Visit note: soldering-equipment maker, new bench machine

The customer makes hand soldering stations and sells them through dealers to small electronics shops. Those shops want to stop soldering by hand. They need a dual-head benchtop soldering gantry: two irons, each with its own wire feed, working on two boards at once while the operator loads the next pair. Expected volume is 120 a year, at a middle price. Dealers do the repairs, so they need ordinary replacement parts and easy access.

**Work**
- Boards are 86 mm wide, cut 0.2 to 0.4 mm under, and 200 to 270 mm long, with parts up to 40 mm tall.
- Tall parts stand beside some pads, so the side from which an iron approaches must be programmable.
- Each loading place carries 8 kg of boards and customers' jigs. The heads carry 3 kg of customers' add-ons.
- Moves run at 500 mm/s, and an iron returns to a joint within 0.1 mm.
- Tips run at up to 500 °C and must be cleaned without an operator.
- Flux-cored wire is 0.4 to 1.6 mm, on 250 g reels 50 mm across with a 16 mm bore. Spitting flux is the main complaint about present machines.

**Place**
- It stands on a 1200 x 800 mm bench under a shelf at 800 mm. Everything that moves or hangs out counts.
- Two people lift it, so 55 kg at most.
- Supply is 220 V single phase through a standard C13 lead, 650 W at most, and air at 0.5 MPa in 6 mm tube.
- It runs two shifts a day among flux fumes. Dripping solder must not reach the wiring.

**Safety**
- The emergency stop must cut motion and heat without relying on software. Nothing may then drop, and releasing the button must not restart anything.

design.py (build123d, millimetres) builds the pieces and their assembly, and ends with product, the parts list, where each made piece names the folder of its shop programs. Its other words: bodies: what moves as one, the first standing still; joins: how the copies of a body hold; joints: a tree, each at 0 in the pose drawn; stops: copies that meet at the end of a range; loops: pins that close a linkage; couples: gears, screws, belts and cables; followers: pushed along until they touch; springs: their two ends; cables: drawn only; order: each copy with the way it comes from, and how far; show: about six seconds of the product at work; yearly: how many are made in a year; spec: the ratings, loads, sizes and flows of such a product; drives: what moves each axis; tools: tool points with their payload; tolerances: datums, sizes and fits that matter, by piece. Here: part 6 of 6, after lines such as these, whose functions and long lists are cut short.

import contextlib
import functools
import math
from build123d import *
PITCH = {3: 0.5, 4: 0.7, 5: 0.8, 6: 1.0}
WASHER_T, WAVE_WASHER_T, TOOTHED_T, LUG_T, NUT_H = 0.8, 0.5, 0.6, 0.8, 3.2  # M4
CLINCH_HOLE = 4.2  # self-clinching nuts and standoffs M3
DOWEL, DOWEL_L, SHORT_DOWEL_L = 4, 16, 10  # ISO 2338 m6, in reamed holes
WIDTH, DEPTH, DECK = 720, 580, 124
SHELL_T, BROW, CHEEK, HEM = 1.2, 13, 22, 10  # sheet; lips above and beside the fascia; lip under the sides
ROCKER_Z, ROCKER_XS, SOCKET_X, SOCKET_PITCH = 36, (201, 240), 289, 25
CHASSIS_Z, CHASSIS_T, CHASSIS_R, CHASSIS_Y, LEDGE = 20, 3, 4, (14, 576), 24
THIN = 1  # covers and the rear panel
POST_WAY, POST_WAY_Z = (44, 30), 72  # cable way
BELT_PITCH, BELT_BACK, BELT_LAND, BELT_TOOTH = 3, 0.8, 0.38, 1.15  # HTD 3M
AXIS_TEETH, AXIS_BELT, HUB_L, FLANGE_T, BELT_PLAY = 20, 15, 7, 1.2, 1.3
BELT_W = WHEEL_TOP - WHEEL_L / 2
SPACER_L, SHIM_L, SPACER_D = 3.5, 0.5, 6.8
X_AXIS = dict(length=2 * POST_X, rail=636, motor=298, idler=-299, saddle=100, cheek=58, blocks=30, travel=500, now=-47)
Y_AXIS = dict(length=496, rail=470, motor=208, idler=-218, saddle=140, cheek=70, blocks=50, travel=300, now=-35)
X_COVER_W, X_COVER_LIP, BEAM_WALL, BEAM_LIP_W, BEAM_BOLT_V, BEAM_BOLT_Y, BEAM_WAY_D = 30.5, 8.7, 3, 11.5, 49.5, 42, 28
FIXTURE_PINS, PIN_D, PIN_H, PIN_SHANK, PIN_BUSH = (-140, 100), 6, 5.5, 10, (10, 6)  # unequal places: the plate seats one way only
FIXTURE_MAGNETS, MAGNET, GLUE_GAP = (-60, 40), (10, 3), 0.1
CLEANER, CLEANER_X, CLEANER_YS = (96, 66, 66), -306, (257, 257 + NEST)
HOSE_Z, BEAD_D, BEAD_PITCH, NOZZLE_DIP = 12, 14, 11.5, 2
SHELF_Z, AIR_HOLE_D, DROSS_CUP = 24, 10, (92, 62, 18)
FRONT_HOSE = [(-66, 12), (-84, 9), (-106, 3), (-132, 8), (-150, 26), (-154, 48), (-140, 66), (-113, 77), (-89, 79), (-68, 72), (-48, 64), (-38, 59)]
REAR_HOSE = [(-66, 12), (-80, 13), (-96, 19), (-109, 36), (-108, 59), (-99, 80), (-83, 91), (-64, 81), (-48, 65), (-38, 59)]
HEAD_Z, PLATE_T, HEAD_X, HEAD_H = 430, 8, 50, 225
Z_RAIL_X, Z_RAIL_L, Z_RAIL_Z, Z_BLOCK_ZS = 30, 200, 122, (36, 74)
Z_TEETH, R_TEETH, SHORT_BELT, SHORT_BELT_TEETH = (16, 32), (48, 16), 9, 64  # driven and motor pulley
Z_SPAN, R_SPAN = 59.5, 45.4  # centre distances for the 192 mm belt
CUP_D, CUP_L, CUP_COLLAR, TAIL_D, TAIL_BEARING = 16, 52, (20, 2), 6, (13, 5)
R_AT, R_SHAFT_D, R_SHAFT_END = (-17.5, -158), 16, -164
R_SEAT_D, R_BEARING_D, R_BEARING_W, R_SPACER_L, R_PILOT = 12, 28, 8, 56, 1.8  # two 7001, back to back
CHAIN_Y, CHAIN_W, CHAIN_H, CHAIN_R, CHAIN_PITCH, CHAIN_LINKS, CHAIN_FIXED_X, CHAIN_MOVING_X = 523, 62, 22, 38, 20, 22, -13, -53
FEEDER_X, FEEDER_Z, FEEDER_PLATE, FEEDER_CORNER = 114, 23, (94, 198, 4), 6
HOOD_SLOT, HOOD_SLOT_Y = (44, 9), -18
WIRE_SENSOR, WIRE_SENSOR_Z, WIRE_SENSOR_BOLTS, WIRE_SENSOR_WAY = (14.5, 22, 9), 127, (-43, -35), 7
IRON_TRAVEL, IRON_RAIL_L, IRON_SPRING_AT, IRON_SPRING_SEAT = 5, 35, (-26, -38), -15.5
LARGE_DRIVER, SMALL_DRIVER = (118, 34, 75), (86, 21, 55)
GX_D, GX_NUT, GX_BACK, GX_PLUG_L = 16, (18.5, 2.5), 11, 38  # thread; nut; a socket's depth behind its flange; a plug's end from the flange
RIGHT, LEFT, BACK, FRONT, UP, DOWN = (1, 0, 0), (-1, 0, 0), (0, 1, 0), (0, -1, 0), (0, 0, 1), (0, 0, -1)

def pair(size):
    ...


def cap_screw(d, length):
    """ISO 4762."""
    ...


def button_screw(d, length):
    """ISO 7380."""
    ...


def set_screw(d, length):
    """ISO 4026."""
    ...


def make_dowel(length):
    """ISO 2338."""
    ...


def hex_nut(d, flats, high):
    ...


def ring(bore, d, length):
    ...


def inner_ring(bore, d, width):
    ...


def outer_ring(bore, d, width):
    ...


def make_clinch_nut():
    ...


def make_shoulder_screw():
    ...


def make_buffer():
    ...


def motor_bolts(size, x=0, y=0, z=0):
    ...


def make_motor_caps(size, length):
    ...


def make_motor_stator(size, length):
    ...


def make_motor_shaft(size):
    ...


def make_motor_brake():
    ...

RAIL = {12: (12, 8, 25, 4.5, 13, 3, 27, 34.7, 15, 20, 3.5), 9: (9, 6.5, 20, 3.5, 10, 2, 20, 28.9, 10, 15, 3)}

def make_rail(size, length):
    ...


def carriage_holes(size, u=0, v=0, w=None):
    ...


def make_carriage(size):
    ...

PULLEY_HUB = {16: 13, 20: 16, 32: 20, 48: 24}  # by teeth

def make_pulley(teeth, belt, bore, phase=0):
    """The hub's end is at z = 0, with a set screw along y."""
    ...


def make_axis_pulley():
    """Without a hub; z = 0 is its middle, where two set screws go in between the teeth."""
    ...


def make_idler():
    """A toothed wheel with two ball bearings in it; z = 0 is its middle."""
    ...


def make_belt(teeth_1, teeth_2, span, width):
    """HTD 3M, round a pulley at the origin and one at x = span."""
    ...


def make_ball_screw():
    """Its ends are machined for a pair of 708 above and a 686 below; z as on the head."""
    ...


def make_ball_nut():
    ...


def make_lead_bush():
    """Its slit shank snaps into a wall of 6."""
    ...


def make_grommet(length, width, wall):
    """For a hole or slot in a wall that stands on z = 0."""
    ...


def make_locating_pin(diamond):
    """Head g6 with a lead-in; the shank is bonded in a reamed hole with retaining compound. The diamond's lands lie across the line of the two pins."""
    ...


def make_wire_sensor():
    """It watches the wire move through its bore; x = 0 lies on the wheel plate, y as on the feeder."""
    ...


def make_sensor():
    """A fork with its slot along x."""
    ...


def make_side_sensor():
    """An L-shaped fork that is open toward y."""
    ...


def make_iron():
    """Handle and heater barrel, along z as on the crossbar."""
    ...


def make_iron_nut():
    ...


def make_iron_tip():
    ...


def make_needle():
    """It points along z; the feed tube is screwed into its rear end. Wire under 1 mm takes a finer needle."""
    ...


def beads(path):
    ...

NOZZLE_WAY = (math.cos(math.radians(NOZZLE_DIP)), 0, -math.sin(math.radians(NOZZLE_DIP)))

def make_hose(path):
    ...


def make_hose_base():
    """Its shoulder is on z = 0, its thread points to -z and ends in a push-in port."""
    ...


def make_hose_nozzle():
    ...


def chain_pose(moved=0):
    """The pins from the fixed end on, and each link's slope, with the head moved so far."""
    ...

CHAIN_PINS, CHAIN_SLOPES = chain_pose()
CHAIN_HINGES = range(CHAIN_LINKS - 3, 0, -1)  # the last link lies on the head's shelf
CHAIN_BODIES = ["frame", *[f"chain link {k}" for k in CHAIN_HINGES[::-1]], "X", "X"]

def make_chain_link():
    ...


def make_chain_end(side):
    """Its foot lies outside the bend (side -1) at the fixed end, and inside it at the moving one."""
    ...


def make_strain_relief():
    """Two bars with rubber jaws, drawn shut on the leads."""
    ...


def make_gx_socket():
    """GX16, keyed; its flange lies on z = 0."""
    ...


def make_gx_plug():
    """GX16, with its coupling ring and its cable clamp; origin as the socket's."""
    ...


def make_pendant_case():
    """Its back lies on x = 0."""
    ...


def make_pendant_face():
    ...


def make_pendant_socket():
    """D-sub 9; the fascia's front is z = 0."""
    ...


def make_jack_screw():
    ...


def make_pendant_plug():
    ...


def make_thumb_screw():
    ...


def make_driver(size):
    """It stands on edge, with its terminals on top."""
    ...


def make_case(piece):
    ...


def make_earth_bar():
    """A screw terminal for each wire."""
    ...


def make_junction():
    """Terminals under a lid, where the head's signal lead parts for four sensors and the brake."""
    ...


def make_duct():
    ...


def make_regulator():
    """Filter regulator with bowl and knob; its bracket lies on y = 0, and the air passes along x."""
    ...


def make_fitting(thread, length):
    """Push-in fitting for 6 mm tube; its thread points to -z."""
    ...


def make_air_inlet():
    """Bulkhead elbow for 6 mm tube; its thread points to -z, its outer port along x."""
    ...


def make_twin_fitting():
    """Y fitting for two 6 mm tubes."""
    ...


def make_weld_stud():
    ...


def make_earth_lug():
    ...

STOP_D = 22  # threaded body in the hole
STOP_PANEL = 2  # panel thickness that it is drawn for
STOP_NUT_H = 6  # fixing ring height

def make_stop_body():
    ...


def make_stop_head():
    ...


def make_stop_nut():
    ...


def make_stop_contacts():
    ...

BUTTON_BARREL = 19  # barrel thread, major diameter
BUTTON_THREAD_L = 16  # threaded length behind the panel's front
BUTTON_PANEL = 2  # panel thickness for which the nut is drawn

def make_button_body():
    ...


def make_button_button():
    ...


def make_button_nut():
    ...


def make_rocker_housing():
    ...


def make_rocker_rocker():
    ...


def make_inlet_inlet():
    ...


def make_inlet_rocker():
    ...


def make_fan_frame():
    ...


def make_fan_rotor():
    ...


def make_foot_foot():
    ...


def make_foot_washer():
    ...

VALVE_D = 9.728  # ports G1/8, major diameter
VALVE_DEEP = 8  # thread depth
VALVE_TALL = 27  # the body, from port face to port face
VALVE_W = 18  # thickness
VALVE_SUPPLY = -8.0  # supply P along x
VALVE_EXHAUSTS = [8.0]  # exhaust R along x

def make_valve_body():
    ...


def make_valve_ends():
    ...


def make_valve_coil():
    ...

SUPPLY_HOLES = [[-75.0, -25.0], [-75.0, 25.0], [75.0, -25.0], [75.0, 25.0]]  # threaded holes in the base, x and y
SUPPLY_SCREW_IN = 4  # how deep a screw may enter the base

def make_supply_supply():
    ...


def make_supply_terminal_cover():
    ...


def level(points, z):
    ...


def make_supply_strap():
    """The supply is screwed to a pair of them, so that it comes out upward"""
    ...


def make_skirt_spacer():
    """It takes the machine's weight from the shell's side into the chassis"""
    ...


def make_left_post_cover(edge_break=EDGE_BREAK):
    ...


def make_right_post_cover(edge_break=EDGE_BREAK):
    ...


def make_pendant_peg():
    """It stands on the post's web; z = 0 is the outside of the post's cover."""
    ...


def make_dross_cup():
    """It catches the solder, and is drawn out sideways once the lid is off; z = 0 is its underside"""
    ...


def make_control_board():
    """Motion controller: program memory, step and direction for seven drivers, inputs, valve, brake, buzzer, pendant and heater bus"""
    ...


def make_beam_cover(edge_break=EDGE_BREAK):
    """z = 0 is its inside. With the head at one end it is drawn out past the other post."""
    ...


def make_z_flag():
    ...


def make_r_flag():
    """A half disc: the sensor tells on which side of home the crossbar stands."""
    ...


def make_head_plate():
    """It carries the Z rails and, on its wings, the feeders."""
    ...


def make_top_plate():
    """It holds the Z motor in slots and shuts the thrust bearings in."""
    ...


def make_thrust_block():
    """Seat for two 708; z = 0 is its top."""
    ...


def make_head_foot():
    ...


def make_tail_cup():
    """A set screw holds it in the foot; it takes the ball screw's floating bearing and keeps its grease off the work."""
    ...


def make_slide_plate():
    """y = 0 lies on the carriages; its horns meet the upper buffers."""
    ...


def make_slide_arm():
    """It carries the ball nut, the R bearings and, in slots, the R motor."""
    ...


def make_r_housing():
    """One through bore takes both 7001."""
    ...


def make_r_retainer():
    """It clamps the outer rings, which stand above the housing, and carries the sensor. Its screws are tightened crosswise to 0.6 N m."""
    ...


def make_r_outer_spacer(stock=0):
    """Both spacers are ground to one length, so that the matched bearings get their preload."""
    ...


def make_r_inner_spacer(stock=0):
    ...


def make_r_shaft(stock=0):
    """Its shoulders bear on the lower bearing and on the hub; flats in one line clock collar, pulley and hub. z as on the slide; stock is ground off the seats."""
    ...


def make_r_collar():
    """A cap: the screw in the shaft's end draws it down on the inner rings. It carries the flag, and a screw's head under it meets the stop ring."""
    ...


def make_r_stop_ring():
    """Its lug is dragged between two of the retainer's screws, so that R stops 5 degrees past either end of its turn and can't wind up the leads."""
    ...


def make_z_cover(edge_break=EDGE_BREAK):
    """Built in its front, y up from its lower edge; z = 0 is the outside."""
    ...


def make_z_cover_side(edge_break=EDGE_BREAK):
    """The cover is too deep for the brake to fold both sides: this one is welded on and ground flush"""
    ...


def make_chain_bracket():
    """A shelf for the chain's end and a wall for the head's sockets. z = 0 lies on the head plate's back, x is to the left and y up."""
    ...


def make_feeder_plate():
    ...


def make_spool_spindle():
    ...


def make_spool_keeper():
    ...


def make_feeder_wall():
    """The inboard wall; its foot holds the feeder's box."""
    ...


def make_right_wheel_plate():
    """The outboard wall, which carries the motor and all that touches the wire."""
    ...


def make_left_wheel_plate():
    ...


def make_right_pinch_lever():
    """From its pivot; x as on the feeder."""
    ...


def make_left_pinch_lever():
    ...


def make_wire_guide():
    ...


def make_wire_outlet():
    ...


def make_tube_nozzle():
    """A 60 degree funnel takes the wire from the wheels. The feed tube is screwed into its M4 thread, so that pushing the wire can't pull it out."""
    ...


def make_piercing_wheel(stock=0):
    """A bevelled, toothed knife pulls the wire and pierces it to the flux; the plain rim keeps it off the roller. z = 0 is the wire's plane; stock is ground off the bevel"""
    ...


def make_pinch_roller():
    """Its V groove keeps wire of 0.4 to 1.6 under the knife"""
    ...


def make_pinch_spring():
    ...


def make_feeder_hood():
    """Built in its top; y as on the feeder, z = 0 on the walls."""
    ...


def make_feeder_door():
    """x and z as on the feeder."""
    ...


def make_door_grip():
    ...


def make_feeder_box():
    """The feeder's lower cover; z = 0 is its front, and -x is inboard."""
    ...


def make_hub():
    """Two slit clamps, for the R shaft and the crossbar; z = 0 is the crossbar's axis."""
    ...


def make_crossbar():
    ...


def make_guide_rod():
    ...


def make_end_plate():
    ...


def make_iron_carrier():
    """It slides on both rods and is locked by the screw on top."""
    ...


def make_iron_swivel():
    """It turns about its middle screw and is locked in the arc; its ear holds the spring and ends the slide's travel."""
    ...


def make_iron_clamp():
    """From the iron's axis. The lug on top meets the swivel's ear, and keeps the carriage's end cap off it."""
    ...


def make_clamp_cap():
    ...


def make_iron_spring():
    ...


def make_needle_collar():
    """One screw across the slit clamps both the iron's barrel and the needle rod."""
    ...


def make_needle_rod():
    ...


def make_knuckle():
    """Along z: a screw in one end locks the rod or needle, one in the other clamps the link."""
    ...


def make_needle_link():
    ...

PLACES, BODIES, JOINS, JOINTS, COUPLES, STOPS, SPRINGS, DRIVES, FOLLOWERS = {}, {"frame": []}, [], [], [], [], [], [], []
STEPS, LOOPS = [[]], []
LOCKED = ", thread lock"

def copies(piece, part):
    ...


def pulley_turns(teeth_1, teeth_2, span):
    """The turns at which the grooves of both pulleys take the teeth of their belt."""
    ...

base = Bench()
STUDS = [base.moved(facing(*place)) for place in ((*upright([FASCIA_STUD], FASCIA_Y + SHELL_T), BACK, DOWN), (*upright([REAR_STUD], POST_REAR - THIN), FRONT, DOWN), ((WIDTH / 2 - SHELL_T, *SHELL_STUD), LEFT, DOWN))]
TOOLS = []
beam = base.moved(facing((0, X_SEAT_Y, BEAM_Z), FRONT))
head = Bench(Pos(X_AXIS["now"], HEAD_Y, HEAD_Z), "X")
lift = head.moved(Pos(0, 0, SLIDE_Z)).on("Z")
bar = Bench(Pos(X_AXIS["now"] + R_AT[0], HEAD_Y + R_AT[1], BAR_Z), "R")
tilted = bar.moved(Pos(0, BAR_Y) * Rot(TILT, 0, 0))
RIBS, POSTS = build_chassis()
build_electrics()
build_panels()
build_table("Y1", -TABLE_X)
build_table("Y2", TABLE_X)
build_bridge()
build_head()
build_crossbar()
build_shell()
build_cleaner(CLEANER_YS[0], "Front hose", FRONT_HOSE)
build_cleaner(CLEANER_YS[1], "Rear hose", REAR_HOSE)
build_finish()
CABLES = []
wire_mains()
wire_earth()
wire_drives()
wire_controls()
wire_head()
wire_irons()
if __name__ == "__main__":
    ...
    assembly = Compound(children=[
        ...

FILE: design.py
        *copies("Beam cover", make_beam_cover()),  # Beam cover
        *copies("Head plate", make_head_plate()),  # Head plate
        *copies("Slide arm", make_slide_arm()),  # Slide arm
        *copies("Slide plate", make_slide_plate()),  # Slide plate
        *copies("Z flag", make_z_flag()),  # Z flag
        *copies("R housing", make_r_housing()),  # R housing
        *copies("R outer spacer", make_r_outer_spacer()),  # R outer spacer
        *copies("R inner spacer", make_r_inner_spacer()),  # R inner spacer
        *copies("R retainer", make_r_retainer()),  # R retainer
        *copies("R shaft", make_r_shaft()),  # R shaft
        *copies("R collar", make_r_collar()),  # R collar
        *copies("R flag", make_r_flag()),  # R flag
        *copies("R stop ring", make_r_stop_ring()),  # R stop ring
        *copies("Thrust block", make_thrust_block()),  # Thrust block
        *copies("Top plate", make_top_plate()),  # Top plate
        *copies("Head foot", make_head_foot()),  # Head foot
        *copies("Tail cup", make_tail_cup()),  # Tail cup
        *copies("Feeder plate", make_feeder_plate()),  # Feeder plate
        *copies("Feeder wall", make_feeder_wall()),  # Feeder wall
        *copies("Feeder box", make_feeder_box()),  # Feeder box
        *copies("Left wheel plate", make_left_wheel_plate()),  # Left wheel plate
        *copies("Piercing wheel", make_piercing_wheel()),  # Piercing wheel
        *copies("Wire guide", make_wire_guide()),  # Wire guide
        *copies("Wire outlet", make_wire_outlet()),  # Wire outlet
        *copies("Tube nozzle", make_tube_nozzle()),  # Tube nozzle
        *copies("Left pinch lever", make_left_pinch_lever()),  # Left pinch lever
        *copies("Pinch roller", make_pinch_roller()),  # Pinch roller
        *copies("Pinch spring", make_pinch_spring()),  # Pinch spring
        *copies("Feeder hood", make_feeder_hood()),  # Feeder hood
        *copies("Feeder door", make_feeder_door()),  # Feeder door
        *copies("Door grip", make_door_grip()),  # Door grip
        *copies("Spool keeper", make_spool_keeper()),  # Spool keeper
        *copies("Spool spindle", make_spool_spindle()),  # Spool spindle
        *copies("Right wheel plate", make_right_wheel_plate()),  # Right wheel plate
        *copies("Right pinch lever", make_right_pinch_lever()),  # Right pinch lever
        *copies("Chain bracket", make_chain_bracket()),  # Chain bracket
        *copies("Z cover", make_z_cover()),  # Z cover
        *copies("Z cover side", make_z_cover_side()),  # Z cover side
        *copies("Hub", make_hub()),  # Hub
        *copies("Crossbar", make_crossbar()),  # Crossbar
        *copies("Iron carrier", make_iron_carrier()),  # Iron carrier
        *copies("Guide rod", make_guide_rod()),  # Guide rod
        *copies("End plate", make_end_plate()),  # End plate
        *copies("Iron swivel", make_iron_swivel()),  # Iron swivel
        *copies("Iron spring", make_iron_spring()),  # Iron spring
        *copies("Iron clamp", make_iron_clamp()),  # Iron clamp
        *copies("Clamp cap", make_clamp_cap()),  # Clamp cap
        *copies("Needle collar", make_needle_collar()),  # Needle collar
        *copies("Needle rod", make_needle_rod()),  # Needle rod
        *copies("Needle link", make_needle_link()),  # Needle link
        *copies("Knuckle", make_knuckle()),  # Knuckle
        *copies("Supply strap", make_supply_strap()),  # Supply strap
        *copies("Skirt spacer", make_skirt_spacer()),  # Skirt spacer
        *copies("Dross cup", make_dross_cup()),  # Dross cup
        *copies("Control board", make_control_board()),  # Control board
        *copies("Left post cover", make_left_post_cover()),  # Left post cover
        *copies("Pendant peg", make_pendant_peg()),  # Pendant peg
        *copies("Right post cover", make_right_post_cover()),  # Right post cover
        *copies("Foot", make_foot_foot()),  # Foot
        *copies("Foot washer", make_foot_washer()),  # Foot washer
        *copies("Valve body", make_valve_body()),  # Valve body
        *copies("Valve ends", make_valve_ends()),  # Valve ends
        *copies("Valve coil", make_valve_coil()),  # Valve coil
        *copies("Twin fitting", make_twin_fitting()),  # Twin fitting

        *copies("Valve fitting", make_fitting(VALVE_D, 6)),  # Valve fitting
        *copies("Post grommet", make_grommet(*POST_WAY, CHASSIS_T)),  # Post grommet
        *copies("Wall grommet", make_grommet(AIR_HOLE_D, AIR_HOLE_D, CHASSIS_T)),  # Wall grommet
        *copies("Toothed washer", ring(4.3, 8, TOOTHED_T)),  # Toothed washer
        *copies("Earth bar", make_earth_bar()),  # Earth bar
        *copies("Earth lug", make_earth_lug()),  # Earth lug
        *copies("Weld stud", make_weld_stud()),  # Weld stud
        *copies("Button body", make_button_body()),  # Button body
        *copies("Button", make_button_button()),  # Button
        *copies("Button nut", make_button_nut()),  # Button nut
        *copies("Stop body", make_stop_body()),  # Stop body
        *copies("Stop head", make_stop_head()),  # Stop head
        *copies("Stop nut", make_stop_nut()),  # Stop nut
        *copies("Stop contacts", make_stop_contacts()),  # Stop contacts
        *copies("Rocker housing", make_rocker_housing()),  # Rocker housing
        *copies("Rocker", make_rocker_rocker()),  # Rocker
        *copies("Pendant socket", make_pendant_socket()),  # Pendant socket
        *copies("Jack screw", make_jack_screw()),  # Jack screw
        *copies("Fan frame", make_fan_frame()),  # Fan frame
        *copies("Fan rotor", make_fan_rotor()),  # Fan rotor
        *copies("Mains inlet", make_inlet_inlet()),  # Mains inlet
        *copies("Mains switch", make_inlet_rocker()),  # Mains switch
        *copies("GX socket", make_gx_socket()),  # GX socket
        *copies("GX nut", hex_nut(GX_D, *GX_NUT)),  # GX nut
        *copies("GX plug", make_gx_plug()),  # GX plug
        *copies("Air inlet", make_air_inlet()),  # Air inlet
        *copies("Regulator", make_regulator()),  # Regulator
        *copies("Y rail", make_rail(12, Y_AXIS["rail"])),  # Y rail
        *copies("Motor 57x56 caps", make_motor_caps(23, 56)),  # Motor 57x56 caps
        *copies("Motor 57x56 stator", make_motor_stator(23, 56)),  # Motor 57x56 stator
        *copies("Motor 57x56 shaft", make_motor_shaft(23)),  # Motor 57x56 shaft
        *copies("Axis pulley", make_axis_pulley()),  # Axis pulley
        *copies("Idler", make_idler()),  # Idler
        *copies("Idler hub", ring(5, SPACER_D, -2 * BELT_W)),  # Idler hub
        *copies("Lead bush", make_lead_bush()),  # Lead bush
        *copies("Home sensor", make_sensor()),  # Home sensor
        *copies("Inner ring 685", inner_ring(5, 11, 5)),  # Inner ring 685
        *copies("Outer ring 685", outer_ring(5, 11, 5)),  # Outer ring 685
        *copies("Shim", ring(5, 7, SHIM_L)),  # Shim
        *copies("Y belt", make_belt(AXIS_TEETH, AXIS_TEETH, Y_AXIS["motor"] - Y_AXIS["idler"], AXIS_BELT)),  # Y belt
        *copies("Carriage 12", make_carriage(12)),  # Carriage 12
        *copies("Buffer", make_buffer()),  # Buffer
        *copies("Round pin", make_locating_pin(diamond=False)),  # Round pin
        *copies("Diamond pin", make_locating_pin(diamond=True)),  # Diamond pin
        *copies("Pin bush", ring(PIN_D, *PIN_BUSH)),  # Pin bush
        *copies("Magnet 10x3", ring(0, *MAGNET)),  # Magnet 10x3
        *copies("Clinch nut", make_clinch_nut()),  # Clinch nut
        *copies("Hose base", make_hose_base()),  # Hose base
        *copies("Front hose", make_hose(FRONT_HOSE)),  # Front hose
        *copies("Hose nozzle", make_hose_nozzle()),  # Hose nozzle
        *copies("Deck grommet", make_grommet(AIR_HOLE_D, AIR_HOLE_D, SHELL_T + THIN)),  # Deck grommet
        *copies("Rear hose", make_hose(REAR_HOSE)),  # Rear hose
        *copies("X rail", make_rail(12, X_AXIS["rail"])),  # X rail
        *copies("X belt", make_belt(AXIS_TEETH, AXIS_TEETH, X_AXIS["motor"] - X_AXIS["idler"], AXIS_BELT)),  # X belt
        *copies("Beam grommet", make_grommet(BEAM_WAY_D, BEAM_WAY_D, BEAM_WALL)),  # Beam grommet
        *copies("Z rail", make_rail(12, Z_RAIL_L)),  # Z rail
        *copies("Inner ring 7001", inner_ring(R_SEAT_D, R_BEARING_D, R_BEARING_W)),  # Inner ring 7001
        *copies("Outer ring 7001", outer_ring(R_SEAT_D, R_BEARING_D, R_BEARING_W)),  # Outer ring 7001
        *copies("R sensor", make_side_sensor()),  # R sensor
        *copies("R pulley", make_pulley(R_TEETH[0], SHORT_BELT, R_SHAFT_D, pulley_turns(*R_TEETH, R_SPAN)[0])),  # R pulley
        *copies("Motor 42x48 caps", make_motor_caps(17, 48)),  # Motor 42x48 caps
        *copies("Motor 42x48 stator", make_motor_stator(17, 48)),  # Motor 42x48 stator
        *copies("Motor 42x48 shaft", make_motor_shaft(17)),  # Motor 42x48 shaft
        *copies("R motor pulley", make_pulley(R_TEETH[1], SHORT_BELT, 5)),  # R motor pulley
        *copies("R belt", make_belt(*R_TEETH, R_SPAN, SHORT_BELT)),  # R belt
        *copies("Ball screw", make_ball_screw()),  # Ball screw
        *copies("Ball nut", make_ball_nut()),  # Ball nut
        *copies("Inner ring 686", inner_ring(TAIL_D, *TAIL_BEARING)),  # Inner ring 686
        *copies("Outer ring 686", outer_ring(TAIL_D, *TAIL_BEARING)),  # Outer ring 686
        *copies("Inner ring 708", inner_ring(8, 22, 7)),  # Inner ring 708
        *copies("Outer ring 708", outer_ring(8, 22, 7)),  # Outer ring 708
        *copies("Motor 57x56 brake caps", make_motor_caps(23, 56)),  # Motor 57x56 brake caps
        *copies("Motor 57x56 brake stator", make_motor_stator(23, 56)),  # Motor 57x56 brake stator
        *copies("Motor 57x56 brake shaft", make_motor_shaft(23)),  # Motor 57x56 brake shaft
        *copies("Motor brake", make_motor_brake()),  # Motor brake
        *copies("Z motor pulley", make_pulley(Z_TEETH[1], SHORT_BELT, 8)),  # Z motor pulley
        *copies("Z pulley", make_pulley(Z_TEETH[0], SHORT_BELT, 6)),  # Z pulley
        *copies("Z belt", make_belt(*Z_TEETH, Z_SPAN, SHORT_BELT)),  # Z belt
        *copies("Motor 42x40 caps", make_motor_caps(17, 40)),  # Motor 42x40 caps
        *copies("Motor 42x40 stator", make_motor_stator(17, 40)),  # Motor 42x40 stator
        *copies("Motor 42x40 shaft", make_motor_shaft(17)),  # Motor 42x40 shaft
        *copies("Shoulder screw, thread lock", make_shoulder_screw()),  # Shoulder screw, thread lock
        *copies("Hood grommet", make_grommet(*HOOD_SLOT, THIN)),  # Hood grommet
        *copies("Wire sensor", make_wire_sensor()),  # Wire sensor
        *copies("Sensor grommet", make_grommet(WIRE_SENSOR_WAY, WIRE_SENSOR_WAY, FEEDER_PLATE[2])),  # Sensor grommet
        *copies("Junction box", make_junction()),  # Junction box
        *copies("Strain relief", make_strain_relief()),  # Strain relief
        *copies("Fixed chain end", make_chain_end(-1)),  # Fixed chain end
        *copies("Chain link", make_chain_link()),  # Chain link
        *copies("Moving chain end", make_chain_end(1)),  # Moving chain end
        *copies("Wave washer", ring(4.3, 9, WAVE_WASHER_T)),  # Wave washer
        *copies("Washer", ring(4.3, 9, WASHER_T)),  # Washer
        *copies("Iron rail", make_rail(9, IRON_RAIL_L)),  # Iron rail
        *copies("Carriage 9", make_carriage(9)),  # Carriage 9
        *copies("Iron", make_iron()),  # Iron
        *copies("Iron tip", make_iron_tip()),  # Iron tip
        *copies("Tip nut", make_iron_nut()),  # Tip nut
        *copies("Needle", make_needle()),  # Needle
        *copies("Standoff", ring(3, CLINCH_HOLE, 10)),  # Standoff
        *copies("Power supply", make_supply_supply()),  # Power supply
        *copies("Terminal cover", make_supply_terminal_cover()),  # Terminal cover
        *copies("Large driver", make_driver(LARGE_DRIVER)),  # Large driver
        *copies("Small driver", make_driver(SMALL_DRIVER)),  # Small driver
        *copies("Heater controller", make_case("Heater controller")),  # Heater controller
        *copies("Contactor", make_case("Contactor")),  # Contactor
        *copies("Heater relay", make_case("Heater relay")),  # Heater relay
        *copies("Fuse block", make_case("Fuse block")),  # Fuse block
        *copies("Wiring duct", make_duct()),  # Wiring duct
        *copies("Pendant case", make_pendant_case()),  # Pendant case
        *copies("Pendant face", make_pendant_face()),  # Pendant face
        *copies("Pendant plug", make_pendant_plug()),  # Pendant plug
        *copies("Thumb screw", make_thumb_screw()),  # Thumb screw
        *copies("Button screw M3x4", button_screw(3, 4)),  # Button screw M3x4
        *copies("Button screw M3x5", button_screw(3, 5)),  # Button screw M3x5
        *copies("Button screw M3x6", button_screw(3, 6)),  # Button screw M3x6
        *copies("Button screw M3x8", button_screw(3, 8)),  # Button screw M3x8
        *copies("Button screw M3x25", button_screw(3, 25)),  # Button screw M3x25
        *copies("Button screw M4x6", button_screw(4, 6)),  # Button screw M4x6
        *copies("Button screw M4x8", button_screw(4, 8)),  # Button screw M4x8
        *copies("Button screw M4x10", button_screw(4, 10)),  # Button screw M4x10
        *copies("Button screw M4x12", button_screw(4, 12)),  # Button screw M4x12
        *copies("Button screw M5x10", button_screw(5, 10)),  # Button screw M5x10
        *copies("Button screw M5x20, thread lock", button_screw(5, 20)),  # Button screw M5x20, thread lock
        *copies("Button screw M5x30, thread lock", button_screw(5, 30)),  # Button screw M5x30, thread lock
        *copies("Cap screw M3x4, thread lock", cap_screw(3, 4)),  # Cap screw M3x4, thread lock
        *copies("Cap screw M3x5", cap_screw(3, 5)),  # Cap screw M3x5
        *copies("Cap screw M3x6", cap_screw(3, 6)),  # Cap screw M3x6
        *copies("Cap screw M3x6, thread lock", cap_screw(3, 6)),  # Cap screw M3x6, thread lock
        *copies("Cap screw M3x8", cap_screw(3, 8)),  # Cap screw M3x8
        *copies("Cap screw M3x10", cap_screw(3, 10)),  # Cap screw M3x10
        *copies("Cap screw M3x16", cap_screw(3, 16)),  # Cap screw M3x16
        *copies("Cap screw M3x16, thread lock", cap_screw(3, 16)),  # Cap screw M3x16, thread lock
        *copies("Cap screw M3x20", cap_screw(3, 20)),  # Cap screw M3x20
        *copies("Cap screw M3x25", cap_screw(3, 25)),  # Cap screw M3x25
        *copies("Cap screw M3x25, thread lock", cap_screw(3, 25)),  # Cap screw M3x25, thread lock
        *copies("Cap screw M3x30", cap_screw(3, 30)),  # Cap screw M3x30
        *copies("Cap screw M3x45", cap_screw(3, 45)),  # Cap screw M3x45
        *copies("Cap screw M4x10", cap_screw(4, 10)),  # Cap screw M4x10
        *copies("Cap screw M4x10, thread lock", cap_screw(4, 10)),  # Cap screw M4x10, thread lock
        *copies("Cap screw M4x12", cap_screw(4, 12)),  # Cap screw M4x12
        *copies("Cap screw M4x12, thread lock", cap_screw(4, 12)),  # Cap screw M4x12, thread lock
        *copies("Cap screw M4x16", cap_screw(4, 16)),  # Cap screw M4x16
        *copies("Cap screw M4x20", cap_screw(4, 20)),  # Cap screw M4x20
        *copies("Cap screw M4x25", cap_screw(4, 25)),  # Cap screw M4x25
        *copies("Cap screw M4x30", cap_screw(4, 30)),  # Cap screw M4x30
        *copies("Cap screw M5x12", cap_screw(5, 12)),  # Cap screw M5x12
        *copies("Cap screw M5x12, thread lock", cap_screw(5, 12)),  # Cap screw M5x12, thread lock
        *copies("Cap screw M5x16", cap_screw(5, 16)),  # Cap screw M5x16
        *copies("Cap screw M5x16, thread lock", cap_screw(5, 16)),  # Cap screw M5x16, thread lock
        *copies("Cap screw M5x20", cap_screw(5, 20)),  # Cap screw M5x20
        *copies("Cap screw M5x30", cap_screw(5, 30)),  # Cap screw M5x30
        *copies("Cap screw M6x16", cap_screw(6, 16)),  # Cap screw M6x16
        *copies("Dowel 4x10", make_dowel(SHORT_DOWEL_L)),  # Dowel 4x10
        *copies("Dowel 4x16", make_dowel(DOWEL_L)),  # Dowel 4x16
        *copies("Nut M3", hex_nut(3, 5.5, 2.4)),  # Nut M3
        *copies("Nut M4", hex_nut(4, 7, NUT_H)),  # Nut M4
        *copies("Nut M5", hex_nut(5, 8, 4.7)),  # Nut M5
        *copies("Nut M6", hex_nut(6, 10, 5.2)),  # Nut M6
        *copies("Nut M8x1, thread lock", hex_nut(8, 13, 4)),  # Nut M8x1, thread lock
        *copies("Nut M12x1.5", hex_nut(12, 18, 6)),  # Nut M12x1.5
        *copies("Set screw M3x4, thread lock", set_screw(3, 4)),  # Set screw M3x4, thread lock
        *copies("Set screw M3x6", set_screw(3, 6)),  # Set screw M3x6
        *copies("Set screw M3x6, thread lock", set_screw(3, 6)),  # Set screw M3x6, thread lock
        *copies("Set screw M4x3, thread lock", set_screw(4, 3)),  # Set screw M4x3, thread lock
        *copies("Set screw M4x4", set_screw(4, 4)),  # Set screw M4x4
        *copies("Set screw M4x4, thread lock", set_screw(4, 4)),  # Set screw M4x4, thread lock
        *copies("Set screw M4x6", set_screw(4, 6)),  # Set screw M4x6
        *copies("Set screw M4x6, thread lock", set_screw(4, 6)),  # Set screw M4x6, thread lock
        *copies("Set screw M5x12, thread lock", set_screw(5, 12)),  # Set screw M5x12, thread lock
    ])


# ======== Product ========

AL, EXTRUDED, AL_SHEET, STEEL_SHEET = "aluminium 6061-T6", "aluminium 6063-T6", "aluminium 5052-H32", "steel DC01"
STAINLESS, TURNED_STAINLESS, POM, LAMINATE = "stainless steel 304", "stainless steel 303", "acetal (POM)", "phenolic laminate"
WHITE, BLUE, BLACK, GOLD, ORANGE, RED = "#e4e7ee paint", "#0b3fb4 paint", "#17191b paint", "#c2ad3a anodised aluminium", "#e2771c plastic", "#c8242c plastic"

# Made pieces by material and finish
MADE = [
    (AL_SHEET, "aluminium", ["Chassis", "Supply strap", "Post foot", "Cleaner shelf", "Chain bracket"]),
    (STEEL_SHEET, WHITE, ["Base shell", "Rear panel"]),
    (STEEL_SHEET, BLUE, ["Fascia", "Motor lid"]),
    (STEEL_SHEET, BLACK, ["Cleaner tray", "Cleaner lid"]),
    (AL_SHEET, WHITE, ["Left post cover", "Right post cover", "Y cover", "Z cover", "Z cover side"]),
    (AL_SHEET, BLUE, ["Beam cover"]),
    (EXTRUDED, "aluminium", ["Y bed"]),
    (EXTRUDED, WHITE, ["Post"]),
    (EXTRUDED, BLUE, ["Beam"]),
    (AL, "aluminium", [
        "Cross rib", "End block", "X saddle", "Y saddle", "Belt clamp", "Belt jaw", "Idler seat", "Idler tray", "Skirt spacer", "Table", "Head plate", "Top plate", "Thrust block",
        "Head foot", "Slide plate", "Slide arm", "R housing", "R retainer", "R collar", "Hub", "Feeder plate", "Feeder wall",
        "Left wheel plate", "Right wheel plate", "Left pinch lever", "Right pinch lever", "Wire guide", "Wire outlet", "Spool spindle", "Spool keeper", "Needle collar"]),
    (AL, GOLD, ["End plate", "Iron carrier", "Iron swivel", "Iron clamp", "Clamp cap"]),
    (STAINLESS, "stainless steel", ["Trough cap", "Axis flag", "Z flag", "R flag", "R stop ring", "Dross cup", "Feeder hood", "Feeder door", "Feeder box", "Needle link", "Pinch spring", "Iron spring"]),
    (TURNED_STAINLESS, "stainless steel", ["Pendant peg", "Bearing spacer", "Tail cup", "R shaft", "Crossbar", "Guide rod", "Needle rod", "Knuckle"]),
    ("steel C45", "blackened steel", ["Piercing wheel", "Pinch roller", "R outer spacer", "R inner spacer"]),
    (LAMINATE, "#141615 plastic", ["Fixture base", "Fixture plate", "Short locator", "Long locator"]),
    (POM, "white plastic", ["Tube nozzle", "Door grip"]),
    ("FR4", "green plastic", ["Control board"]),
]
PIECES = {name: {"folder": name.lower().replace(" ", "_"), "material": material, "finish": finish} for material, finish, names in MADE for name in names}


def thread(male, d, start, end, pitch=None):
    return {"male": male, "d": d, "pitch": pitch or PITCH[d], "from": list(start), "to": list(end)}


def tapped(d, points, depth):
    return [thread(False, d, p, (p[0], p[1], p[2] - depth)) for p in points]


def bought(name, *parts):
    """Each part of a unit: piece, material, finish, grams, then its threads."""
    for piece, material, finish, grams, *threads in parts:
        PIECES[piece] = {"bought": name, "material": material, "finish": finish, "grams": grams, **({"threads": threads} if threads else {})}


for piece in PLACES:
    kind, _, size = piece.removesuffix(LOCKED).rpartition(" ")
    standard = {"Cap screw": "ISO4762", "Button screw": "ISO7380", "Set screw": "ISO4026", "Nut": "ISO4035" if "x" in size else "ISO4032", "Dowel": "ISO2338", "Magnet": "MAGNET", "Inner ring": "BEARING", "Outer ring": "BEARING"}.get(kind)
    if standard:
        PIECES[piece] = {"bought": f"{standard} {size}"}
for piece in ("Button screw M3x5", "Cap screw M5x12", "Cap screw M3x5"):
    PIECES[piece].update(material=STAINLESS, finish="stainless steel")
PIECES.update({"Standoff": {"bought": "STANDOFF M3x10"}, "Clinch nut": {"bought": "CLINCH M3"}, "Washer": {"bought": "ISO7089 M4"}, "Wave washer": {"bought": "DIN137 M4"}})
PIECES["Clinch nut"].update(material="stainless steel 420", finish="stainless steel")  # hardened, to clinch in the stainless feeder boxes

ZERO, PLASTIC = (0, 0, 0), "black plastic"
bought("angular contact ball bearing 708, 8 x 22 x 7, of a pair matched back to back with light preload", ("Inner ring 708", "steel", "steel", 4), ("Outer ring 708", "steel", "steel", 8))
bought("angular contact ball bearing 7001, 12 x 28 x 8, sealed, of a pair matched back to back with light preload", ("Inner ring 7001", "steel", "steel", 7), ("Outer ring 7001", "steel", "steel", 14))
for frame, name, caps, stator, shaft in (
    ("57x56", "NEMA stepper motor 23, 56 x 56, D shaft 8, 1.2 N m", 106, 585, 9),
    ("57x56 brake", "NEMA stepper motor 23, 56 x 56, D shaft 8, 1.2 N m, 4.2 A, 1.2 mH, with 24 V power-off brake 2 N m", 106, 585, 9),
    ("42x48", "NEMA stepper motor 17, 42 x 48, D shaft 5, 0.55 N m", 55, 305, 4),
    ("42x40", "NEMA stepper motor 17, 42 x 40, D shaft 5, 0.42 N m", 55, 225, 4),
):
    holes = tapped(3, motor_bolts(17), 4.5) if frame.startswith("42") else []
    bought(name, (f"Motor {frame} caps", "aluminium", "aluminium", caps, *holes), (f"Motor {frame} stator", "steel", "black paint", stator), (f"Motor {frame} shaft", "steel", "steel", shaft))
bought(PIECES["Motor 57x56 brake caps"]["bought"], ("Motor brake", "steel", "black paint", 330))
for size, rails, name, grams, carriage in ((12, (("X rail", X_AXIS["rail"]), ("Y rail", Y_AXIS["rail"]), ("Z rail", Z_RAIL_L)), "2.84 kN", 0.65, 34), (9, (("Iron rail", IRON_RAIL_L),), "1.86 kN", 0.38, 16)):
    parts = [(rail, "steel", "steel", round(grams * length)) for rail, length in rails]
    bought(f"profile rail and carriage miniature {size}, standard, {name}", *parts, (f"Carriage {size}", "steel", "steel", carriage, *tapped(3, carriage_holes(size), RAIL[size][10])))
for piece, teeth, width, bore, grams in (("Z pulley", Z_TEETH[0], SHORT_BELT, 6, 7), ("Z motor pulley", Z_TEETH[1], SHORT_BELT, 8, 26), ("R pulley", R_TEETH[0], SHORT_BELT, R_SHAFT_D, 55), ("R motor pulley", R_TEETH[1], SHORT_BELT, 5, 7)):
    bought(f"timing pulley HTD 3M, {teeth} teeth, for {width} wide, bore {bore}", (piece, "aluminium", "aluminium", grams, thread(False, 3, (0, PULLEY_HUB[teeth] / 2, HUB_L / 2), (0, bore / 2, HUB_L / 2))))
bought(f"timing pulley HTD 3M, {AXIS_TEETH} teeth, for {AXIS_BELT} wide, bore 8, without hub, two set screws M4", ("Axis pulley", "aluminium", "aluminium", 11, *[thread(False, 4, tuple(8 * Vector(way)), tuple(4 * Vector(way))) for way in (BACK, RIGHT)]))
bought(f"toothed idler pulley HTD 3M, {AXIS_TEETH} teeth, for {AXIS_BELT} wide, on two ball bearings, bore 5", ("Idler", "aluminium", "aluminium", 12), ("Idler hub", "steel", "steel", 3))
for piece, width, length in (*[(f"{kind} belt", AXIS_BELT, 2 * (axis["motor"] - axis["idler"]) + AXIS_TEETH * BELT_PITCH) for kind, axis in (("X", X_AXIS), ("Y", Y_AXIS))], *[(f"{kind} belt", SHORT_BELT, SHORT_BELT_TEETH * BELT_PITCH) for kind in "ZR"]):
    bought(f"timing belt round-tooth 3 mm HTD 3M, {width} wide, endless, {length} long", (piece, "rubber", "black rubber", round(0.0026 * width * length)))
    PIECES[piece]["flexible"] = True
bought("ball screw and nut 12 x 10, thread 245 long, 3.8 kN", ("Ball screw", "steel", "steel", 230, thread(True, 8, (0, 0, HEAD_H + 8), (0, 0, HEAD_H), 1)), ("Ball nut", "steel", "steel", 130))
bought("snap bush, nylon, for a 6 mm hole", ("Lead bush", "PA6", PLASTIC, 0.1))
for piece, size, grams in (("Post grommet", "slot 44 x 30, wall 3", 2.5), ("Beam grommet", "hole 28, wall 3", 1.7), ("Wall grommet", "hole 10, wall 3", 0.5), ("Sensor grommet", "hole 7, wall 4", 0.3), ("Hood grommet", "slot 44 x 9, wall 1", 1.5), ("Deck grommet", "hole 10, wall 2.2", 0.4)):
    bought(f"rubber grommet, {size}", (piece, "rubber", "black rubber", grams))
bought("locating pin 6 g6, round head, hardened and ground", ("Round pin", "steel", "steel", 3.3))
bought("locating pin 6 g6, diamond head, hardened and ground", ("Diamond pin", "steel", "steel", 3))
bought("locating bush 6 x 10 x 6, bore H6, hardened and ground", ("Pin bush", "steel", "steel", 2.4))
bought("shim ring 5 x 7 x 0.5, steel", ("Shim", "steel", "steel", 0.07))
bought("shoulder screw 4 x 14, M3", ("Shoulder screw" + LOCKED, "steel", "steel", 2.5, thread(True, 3, (0, 0, -14), (0, 0, -19))))
bought("rubber buffer 12 x 12, stud M4 x 6", ("Buffer", "rubber", "black rubber", 3, thread(True, 4, ZERO, (0, 0, -6))))
bought("slotted photo sensor, 5 mm gap, 24 V NPN, with lead", ("Home sensor", "PBT", PLASTIC, 5))
bought("slotted photo sensor, L-shaped, 5 mm gap, 24 V NPN, with lead", ("R sensor", "PBT", PLASTIC, 5))
bought("solder wire sensor, optical, for wire out and wire jam, 24 V NPN, with lead", ("Wire sensor", "PBT", PLASTIC, 6))
bought("robot soldering iron, high-frequency heater 36 V 150 W with thermocouple and thermal fuse", ("Iron", "stainless steel", "stainless steel", 95, thread(True, 11, (0, 0, -112), (0, 0, -100), 0.75)))
bought("soldering tip, iron-plated copper, 9 mm", ("Iron tip", "copper", "steel", 14))
bought("sleeve nut for the soldering tip, M11 x 0.75", ("Tip nut", "stainless steel", "#7c7a68 paint", 12, thread(False, 11, (0, 0, -100), (0, 0, -113), 0.75)))
bought("solder feed needle 4 x 56, bore 1.8, with union for 4 mm tube", ("Needle", "stainless steel", "stainless steel", 2))
bought("jointed air hose 1/4 inch with bulkhead base and round nozzle", ("Hose base", "acetal", ORANGE, 3, thread(True, 12, ZERO, (0, 0, -12), 1.5)), ("Front hose", "acetal", "#1028b8 plastic", 24), ("Rear hose", "acetal", "#1028b8 plastic", 19), ("Hose nozzle", "acetal", ORANGE, 2))
bought("drag chain 15 x 50 inside, bend radius 38, 20 links that open, with end brackets", ("Chain link", "PA6", PLASTIC, 9), ("Fixed chain end", "PA6", PLASTIC, 8), ("Moving chain end", "PA6", PLASTIC, 8))
bought("strain relief bar for a drag chain 50 wide, with rubber jaws", ("Strain relief", "PA6", PLASTIC, 14))
bought("circular panel socket GX16, keyed, 4 to 8 poles, 7 A", ("GX socket", "zinc", "nickel", 6, thread(True, GX_D, ZERO, (0, 0, -8), 1), thread(True, GX_D, (0, 0, 7), (0, 0, 1.5), 1)), ("GX nut", "brass", "nickel", 2, thread(False, GX_D, ZERO, (0, 0, GX_NUT[1]), 1)))
bought("circular cable plug GX16, keyed, 4 to 8 poles, 7 A, with cable clamp", ("GX plug", "zinc", "nickel", 13, thread(False, GX_D, (0, 0, 2), (0, 0, 7), 1)))
bought("sensor junction box, 8 poles in, five outlets", ("Junction box", "PBT", PLASTIC, 10))
bought("teach pendant with screen and keys, 24 V, RS-232", ("Pendant case", "ABS", ORANGE, 330), ("Pendant face", "PC", "dark grey plastic", 50))
bought("D-sub socket, 9 pins, panel mounting", ("Pendant socket", "steel", "steel", 7, *tapped(3, [(x, 0, -SHELL_T) for x in pair(SOCKET_PITCH / 2)], 4)))
bought("D-sub jack screw M3", ("Jack screw", "brass", "nickel", 1, thread(True, 3, ZERO, (0, 0, -5)), thread(False, 3, (0, 0, 5), (0, 0, 1))))
bought("D-sub plug, 9 pins, moulded hood", ("Pendant plug", "PVC", ORANGE, 22))
bought("D-sub thumb screw M3", ("Thumb screw", "steel", ORANGE, 3, thread(True, 3, (0, 0, -13), (0, 0, -18))))
bought("stepper driver 20-50 V, 5.6 A peak, step and direction, with a ready contact", ("Large driver", "aluminium", "black paint", 230))
bought("stepper driver 12-36 V, 2.2 A peak, step and direction", ("Small driver", "aluminium", "black paint", 90))
bought("soldering heater controller 230 V, 36 V 150 W out, RS-485 set point and status, with over-temperature cut-out", ("Heater controller", "aluminium", "aluminium", 420))
bought("mini contactor, coil 24 V DC 3 W, 3 poles 20 A DC-1 and one auxiliary contact", ("Contactor", "PA6", "grey plastic", 200))
bought("power relay, coil 24 V 0.5 W, 2 contacts 8 A 250 V, reinforced insulation 4 kV", ("Heater relay", "PC", "grey plastic", 50))
bought("blade fuse block with 0 V bar, 8 ways, 30 A, with fuses 4 x 5 A, 3 x 3 A and 1 x 1 A", ("Fuse block", "PBT", PLASTIC, 95))
bought("earth bar, brass, 8 screw terminals for 1 to 6 mm2", ("Earth bar", "brass", "brass", 45))
bought("toothed lock washer DIN 6798 A 4.3", ("Toothed washer", "steel", "zinc steel", 0.15))
bought("slotted wiring duct 40 x 30", ("Wiring duct", "PVC", "grey plastic", 48))
bought("air filter regulator, 0.05 to 0.8 MPa, 6 mm push-in ports", ("Regulator", "aluminium", "grey paint", 110))
bought("push-in fitting G1/8, 6 mm tube", ("Valve fitting", "brass", "nickel", 9, thread(True, VALVE_D, ZERO, (0, 0, -6), 0.907)))
bought("push-in Y fitting G1/8, two 6 mm tubes", ("Twin fitting", "brass", "nickel", 14, thread(True, VALVE_D, ZERO, (0, 0, -6), 0.907)))
bought("bulkhead push-in elbow M12 x 1.5, 6 mm tube", ("Air inlet", "brass", "nickel", 18, thread(True, 12, ZERO, (0, 0, -12), 1.5)))
bought("weld stud M4 x 10, coppered steel", ("Weld stud", "steel", "copper", 1, thread(True, 4, (0, 0, 10), (0, 0, 0.8))))
bought("ring terminal M4, 1.5 mm2", ("Earth lug", "copper", "tin", 1))
bought("low-profile emergency stop, 22 mm hole, head 40 x 14, twist release, 2 NC", ("Stop body", "PA6", "chrome", 14, thread(True, STOP_D, (0, 0, -13), (0, 0, -0.5), 1.5)), ("Stop head", "PC", RED, 14), ("Stop nut", "PA6", PLASTIC, 4, thread(False, STOP_D, (0, 0, -STOP_PANEL), (0, 0, -STOP_PANEL - STOP_NUT_H), 1.5)), ("Stop contacts", "PA6", "grey plastic", 28))
bought("panel push button 19 mm, momentary, flush, 5 A", ("Button body", "stainless steel", "stainless steel", 21.6, thread(True, BUTTON_BARREL, ZERO, (0, 0, -BUTTON_THREAD_L), 1)), ("Button", "stainless steel", "stainless steel", 3.6), ("Button nut", "brass", "nickel", 4.2, thread(False, BUTTON_BARREL, (0, 0, -BUTTON_PANEL), (0, 0, -BUTTON_PANEL - 3), 1)))
bought("lit rocker switch 21 x 15, cut-out 19.2 x 13, 1-pole, 6 A, 230 V", ("Rocker housing", "PA6", PLASTIC, 3.2), ("Rocker", "PC", RED, 1.1))
bought("IEC appliance inlet with switch and fuse, C14, 10 A, snap-in, 1 mm", ("Mains inlet", "PA6", PLASTIC, 27), ("Mains switch", "PC", RED, 1.5))
bought("axial fan 60 x 60 x 25, 24 V, 38 m3/h", ("Fan frame", "PBT", PLASTIC, 37.7), ("Fan rotor", "PBT", PLASTIC, 26))
bought("rubber foot 38 x 20, screw hole M6, 36 kg", ("Foot", "rubber", "black rubber", 21.7), ("Foot washer", "steel", "zinc steel", 1.05))
VALVE_PORTS = [thread(False, VALVE_D, (x, side * VALVE_TALL / 2, VALVE_W / 2), (x, side * (VALVE_TALL / 2 - VALVE_DEEP), VALVE_W / 2), 0.907) for x, side in ((0, 1), (VALVE_SUPPLY, -1), (VALVE_EXHAUSTS[0], -1))]
bought("pneumatic solenoid valve 3/2, G1/8, 24 V DC, closed at rest", ("Valve body", "aluminium", "aluminium", 43, *VALVE_PORTS), ("Valve ends", "PA6", PLASTIC, 8), ("Valve coil", "PA6", PLASTIC, 55))
bought("enclosed power supply 24 V 350 W, 14.6 A, 215 x 115 x 30", ("Power supply", "aluminium", "aluminium", 760, *tapped(4, level(SUPPLY_HOLES, SUPPLY_SCREW_IN), SUPPLY_SCREW_IN)), ("Terminal cover", "PC", "clear", 2.6))

# Their dowel holes are reamed through both once posts, beds and beam have been set square
REAMED_TOGETHER = [("Post", "Chassis"), ("Post", "Cross rib"), ("Post", "Beam"), ("Y bed", "Cross rib"), ("Head plate", "X saddle"), ("Top plate", "Head plate"), ("Head foot", "Head plate")]
JETS = [
    {"of": "air", "bar": 3, "bore": 3, "in": [CLEANER_X - CLEANER[0] / 2 + 8, y, DECK + HOSE_Z], "out": [round(c, 2) for c in Vector(CLEANER_X, y, DECK) + beads(path)[-1] + 25 * Vector(NOZZLE_WAY)]}
    for y, path in zip(CLEANER_YS, (FRONT_HOSE, REAR_HOSE))]
SHOW = [
    ({"X": -50.5, "Y1": 100, "Z": 10}, 0.5),
    ({"Z": -48}, 0.4),
    ({"left feed": 120, "right feed": 120}, 0.4),
    ({"Z": 10}, 0.3),
    ({"X": 225.5, "Y1": -60, "Y2": 125}, 0.9),
    ({"Z": -48}, 0.4),
    ({"left feed": 240, "right feed": 240}, 0.4),
    ({"Z": 25}, 0.3),
    ({"X": -201.5, "Y2": -60, "R": -90}, 1.35),
    ({"Z": -50}, 0.4),  # both tips in the cleaners' jets
    ({"Z": 0}, 0.3),
    ({"X": 0, "Y1": 0, "Y2": 0, "R": 0}, 0.7),
]


def chain_bends(moved):
    turned_by = [now - drawn for now, drawn in zip(chain_pose(moved)[1], CHAIN_SLOPES)]
    return {CHAIN_BODIES[k]: round(turned_by[k + 1] - turned_by[k], 3) for k in CHAIN_HINGES}


def with_chain(moves):
    steps, at = [], {}
    for move, seconds in moves:
        start = {joint: at.get(joint, 0) for joint in move}
        count = math.ceil(abs(move["X"] - start["X"]) / (CHAIN_PITCH / 2)) if "X" in move else 0
        for k in range(1, count + 1):
            now = {joint: round(start[joint] + (move[joint] - start[joint]) * k / count, 3) for joint in move}
            share = (math.acos(1 - 2 * k / count) - math.acos(1 - 2 * (k - 1) / count)) / math.pi
            steps.append({"move": {**now, **chain_bends(now["X"])}, "seconds": round(seconds * share, 3), "steady": True})
        if not count:
            steps.append({"move": move, "seconds": seconds})
        at.update(move)
    return steps


product = {
    "name": "Dual-head benchtop soldering gantry",
    "yearly": 120,
    "pieces": PIECES,
    "bodies": BODIES,
    "joins": JOINS,
    "joints": JOINTS,
    "stops": STOPS,
    "couples": COUPLES,
    "followers": FOLLOWERS,
    "springs": SPRINGS,
    "drives": DRIVES,
    "tools": TOOLS,
    "loops": LOOPS,
    # Mains 220 V, 3 A: switched inlet with a T 5 A fuse. The left rocker feeds the 24 V supply, the right one the heater controllers through the heater relay; each has live on one outer tab, its load on the middle one and neutral on the lamp's.
    # Earth: the inlet's wire has the first lug and nut on the chassis stud. From the earth bar one wire each goes to supply, heater controllers, rear panel, fascia and shell.
    # 24 V, 14.6 A from the supply: 1.2 A to the control board (2 A fuse there; 5 V, 0.5 A and 3.3 V for its logic), and 10 A in 2.5 mm2 through two poles of the contactor in series to the fuse block.
    # From the fuse block each driver has a lead of its own: 5 A and 2 x 0.75 mm2 for the large ones, 3 A and 2 x 0.5 mm2 for the small ones; a 1 A way tells the board whether the rail is live.
    # Stop button: both contacts lie in the contactor's coil circuit. The reset button pulls the contactor in and its auxiliary contact holds it, so that releasing the stop starts nothing.
    # The contactor's third pole feeds the Z brake (0.25 A) and the heater relay's coil: a stop sets the brake and cuts drivers and heaters without the processor. The brake also sets when the Z driver's ready contact opens.
    # Y1, Y2 and X motors, 3 A, and Z motor, 4.2 A: four 5.6 A drivers, 4 x 0.75 mm2. R and both feed motors, 1.7 A: three 2.2 A drivers, 4 x 0.34 mm2. Step and direction come from the board. The steppers have no encoders.
    # Air valve 0.13 A: a switched output of the board. Fan 0.1 A: its 24 V. Five home sensors, two wire sensors, five buttons and the pendant: its inputs; a buzzer calls the operator.
    # The head's sensors and brake share one lead of 8 x 0.25 mm2 as far as the junction box. Every lead to the head ends in a keyed GX16 plug behind the left feeder.
    # Irons, 36 V 4.2 A each with a thermocouple: one heater controller each, by a GX16 plug on the rear panel, the drag chain and a plug on the head; their leads earth the tips. The board sets and watches both by RS-485.
    # Air, 0.5 MPa: filter regulator on the rear panel, set to 0.3 MPa, then the valve and a tube to each cleaner's hose.
    "cables": CABLES,
    "tolerances": {"together": [list(pieces) for pieces in REAMED_TOGETHER]},
    "order": STEPS[0],
    "show": with_chain(SHOW),
    "spec": {"grams": 40000, "size": [None, None, 686], "volts": 220, "watts": 650, "hot": {"Iron tip-1": 500, "Iron tip-2": 500}, "flows": JETS},
}
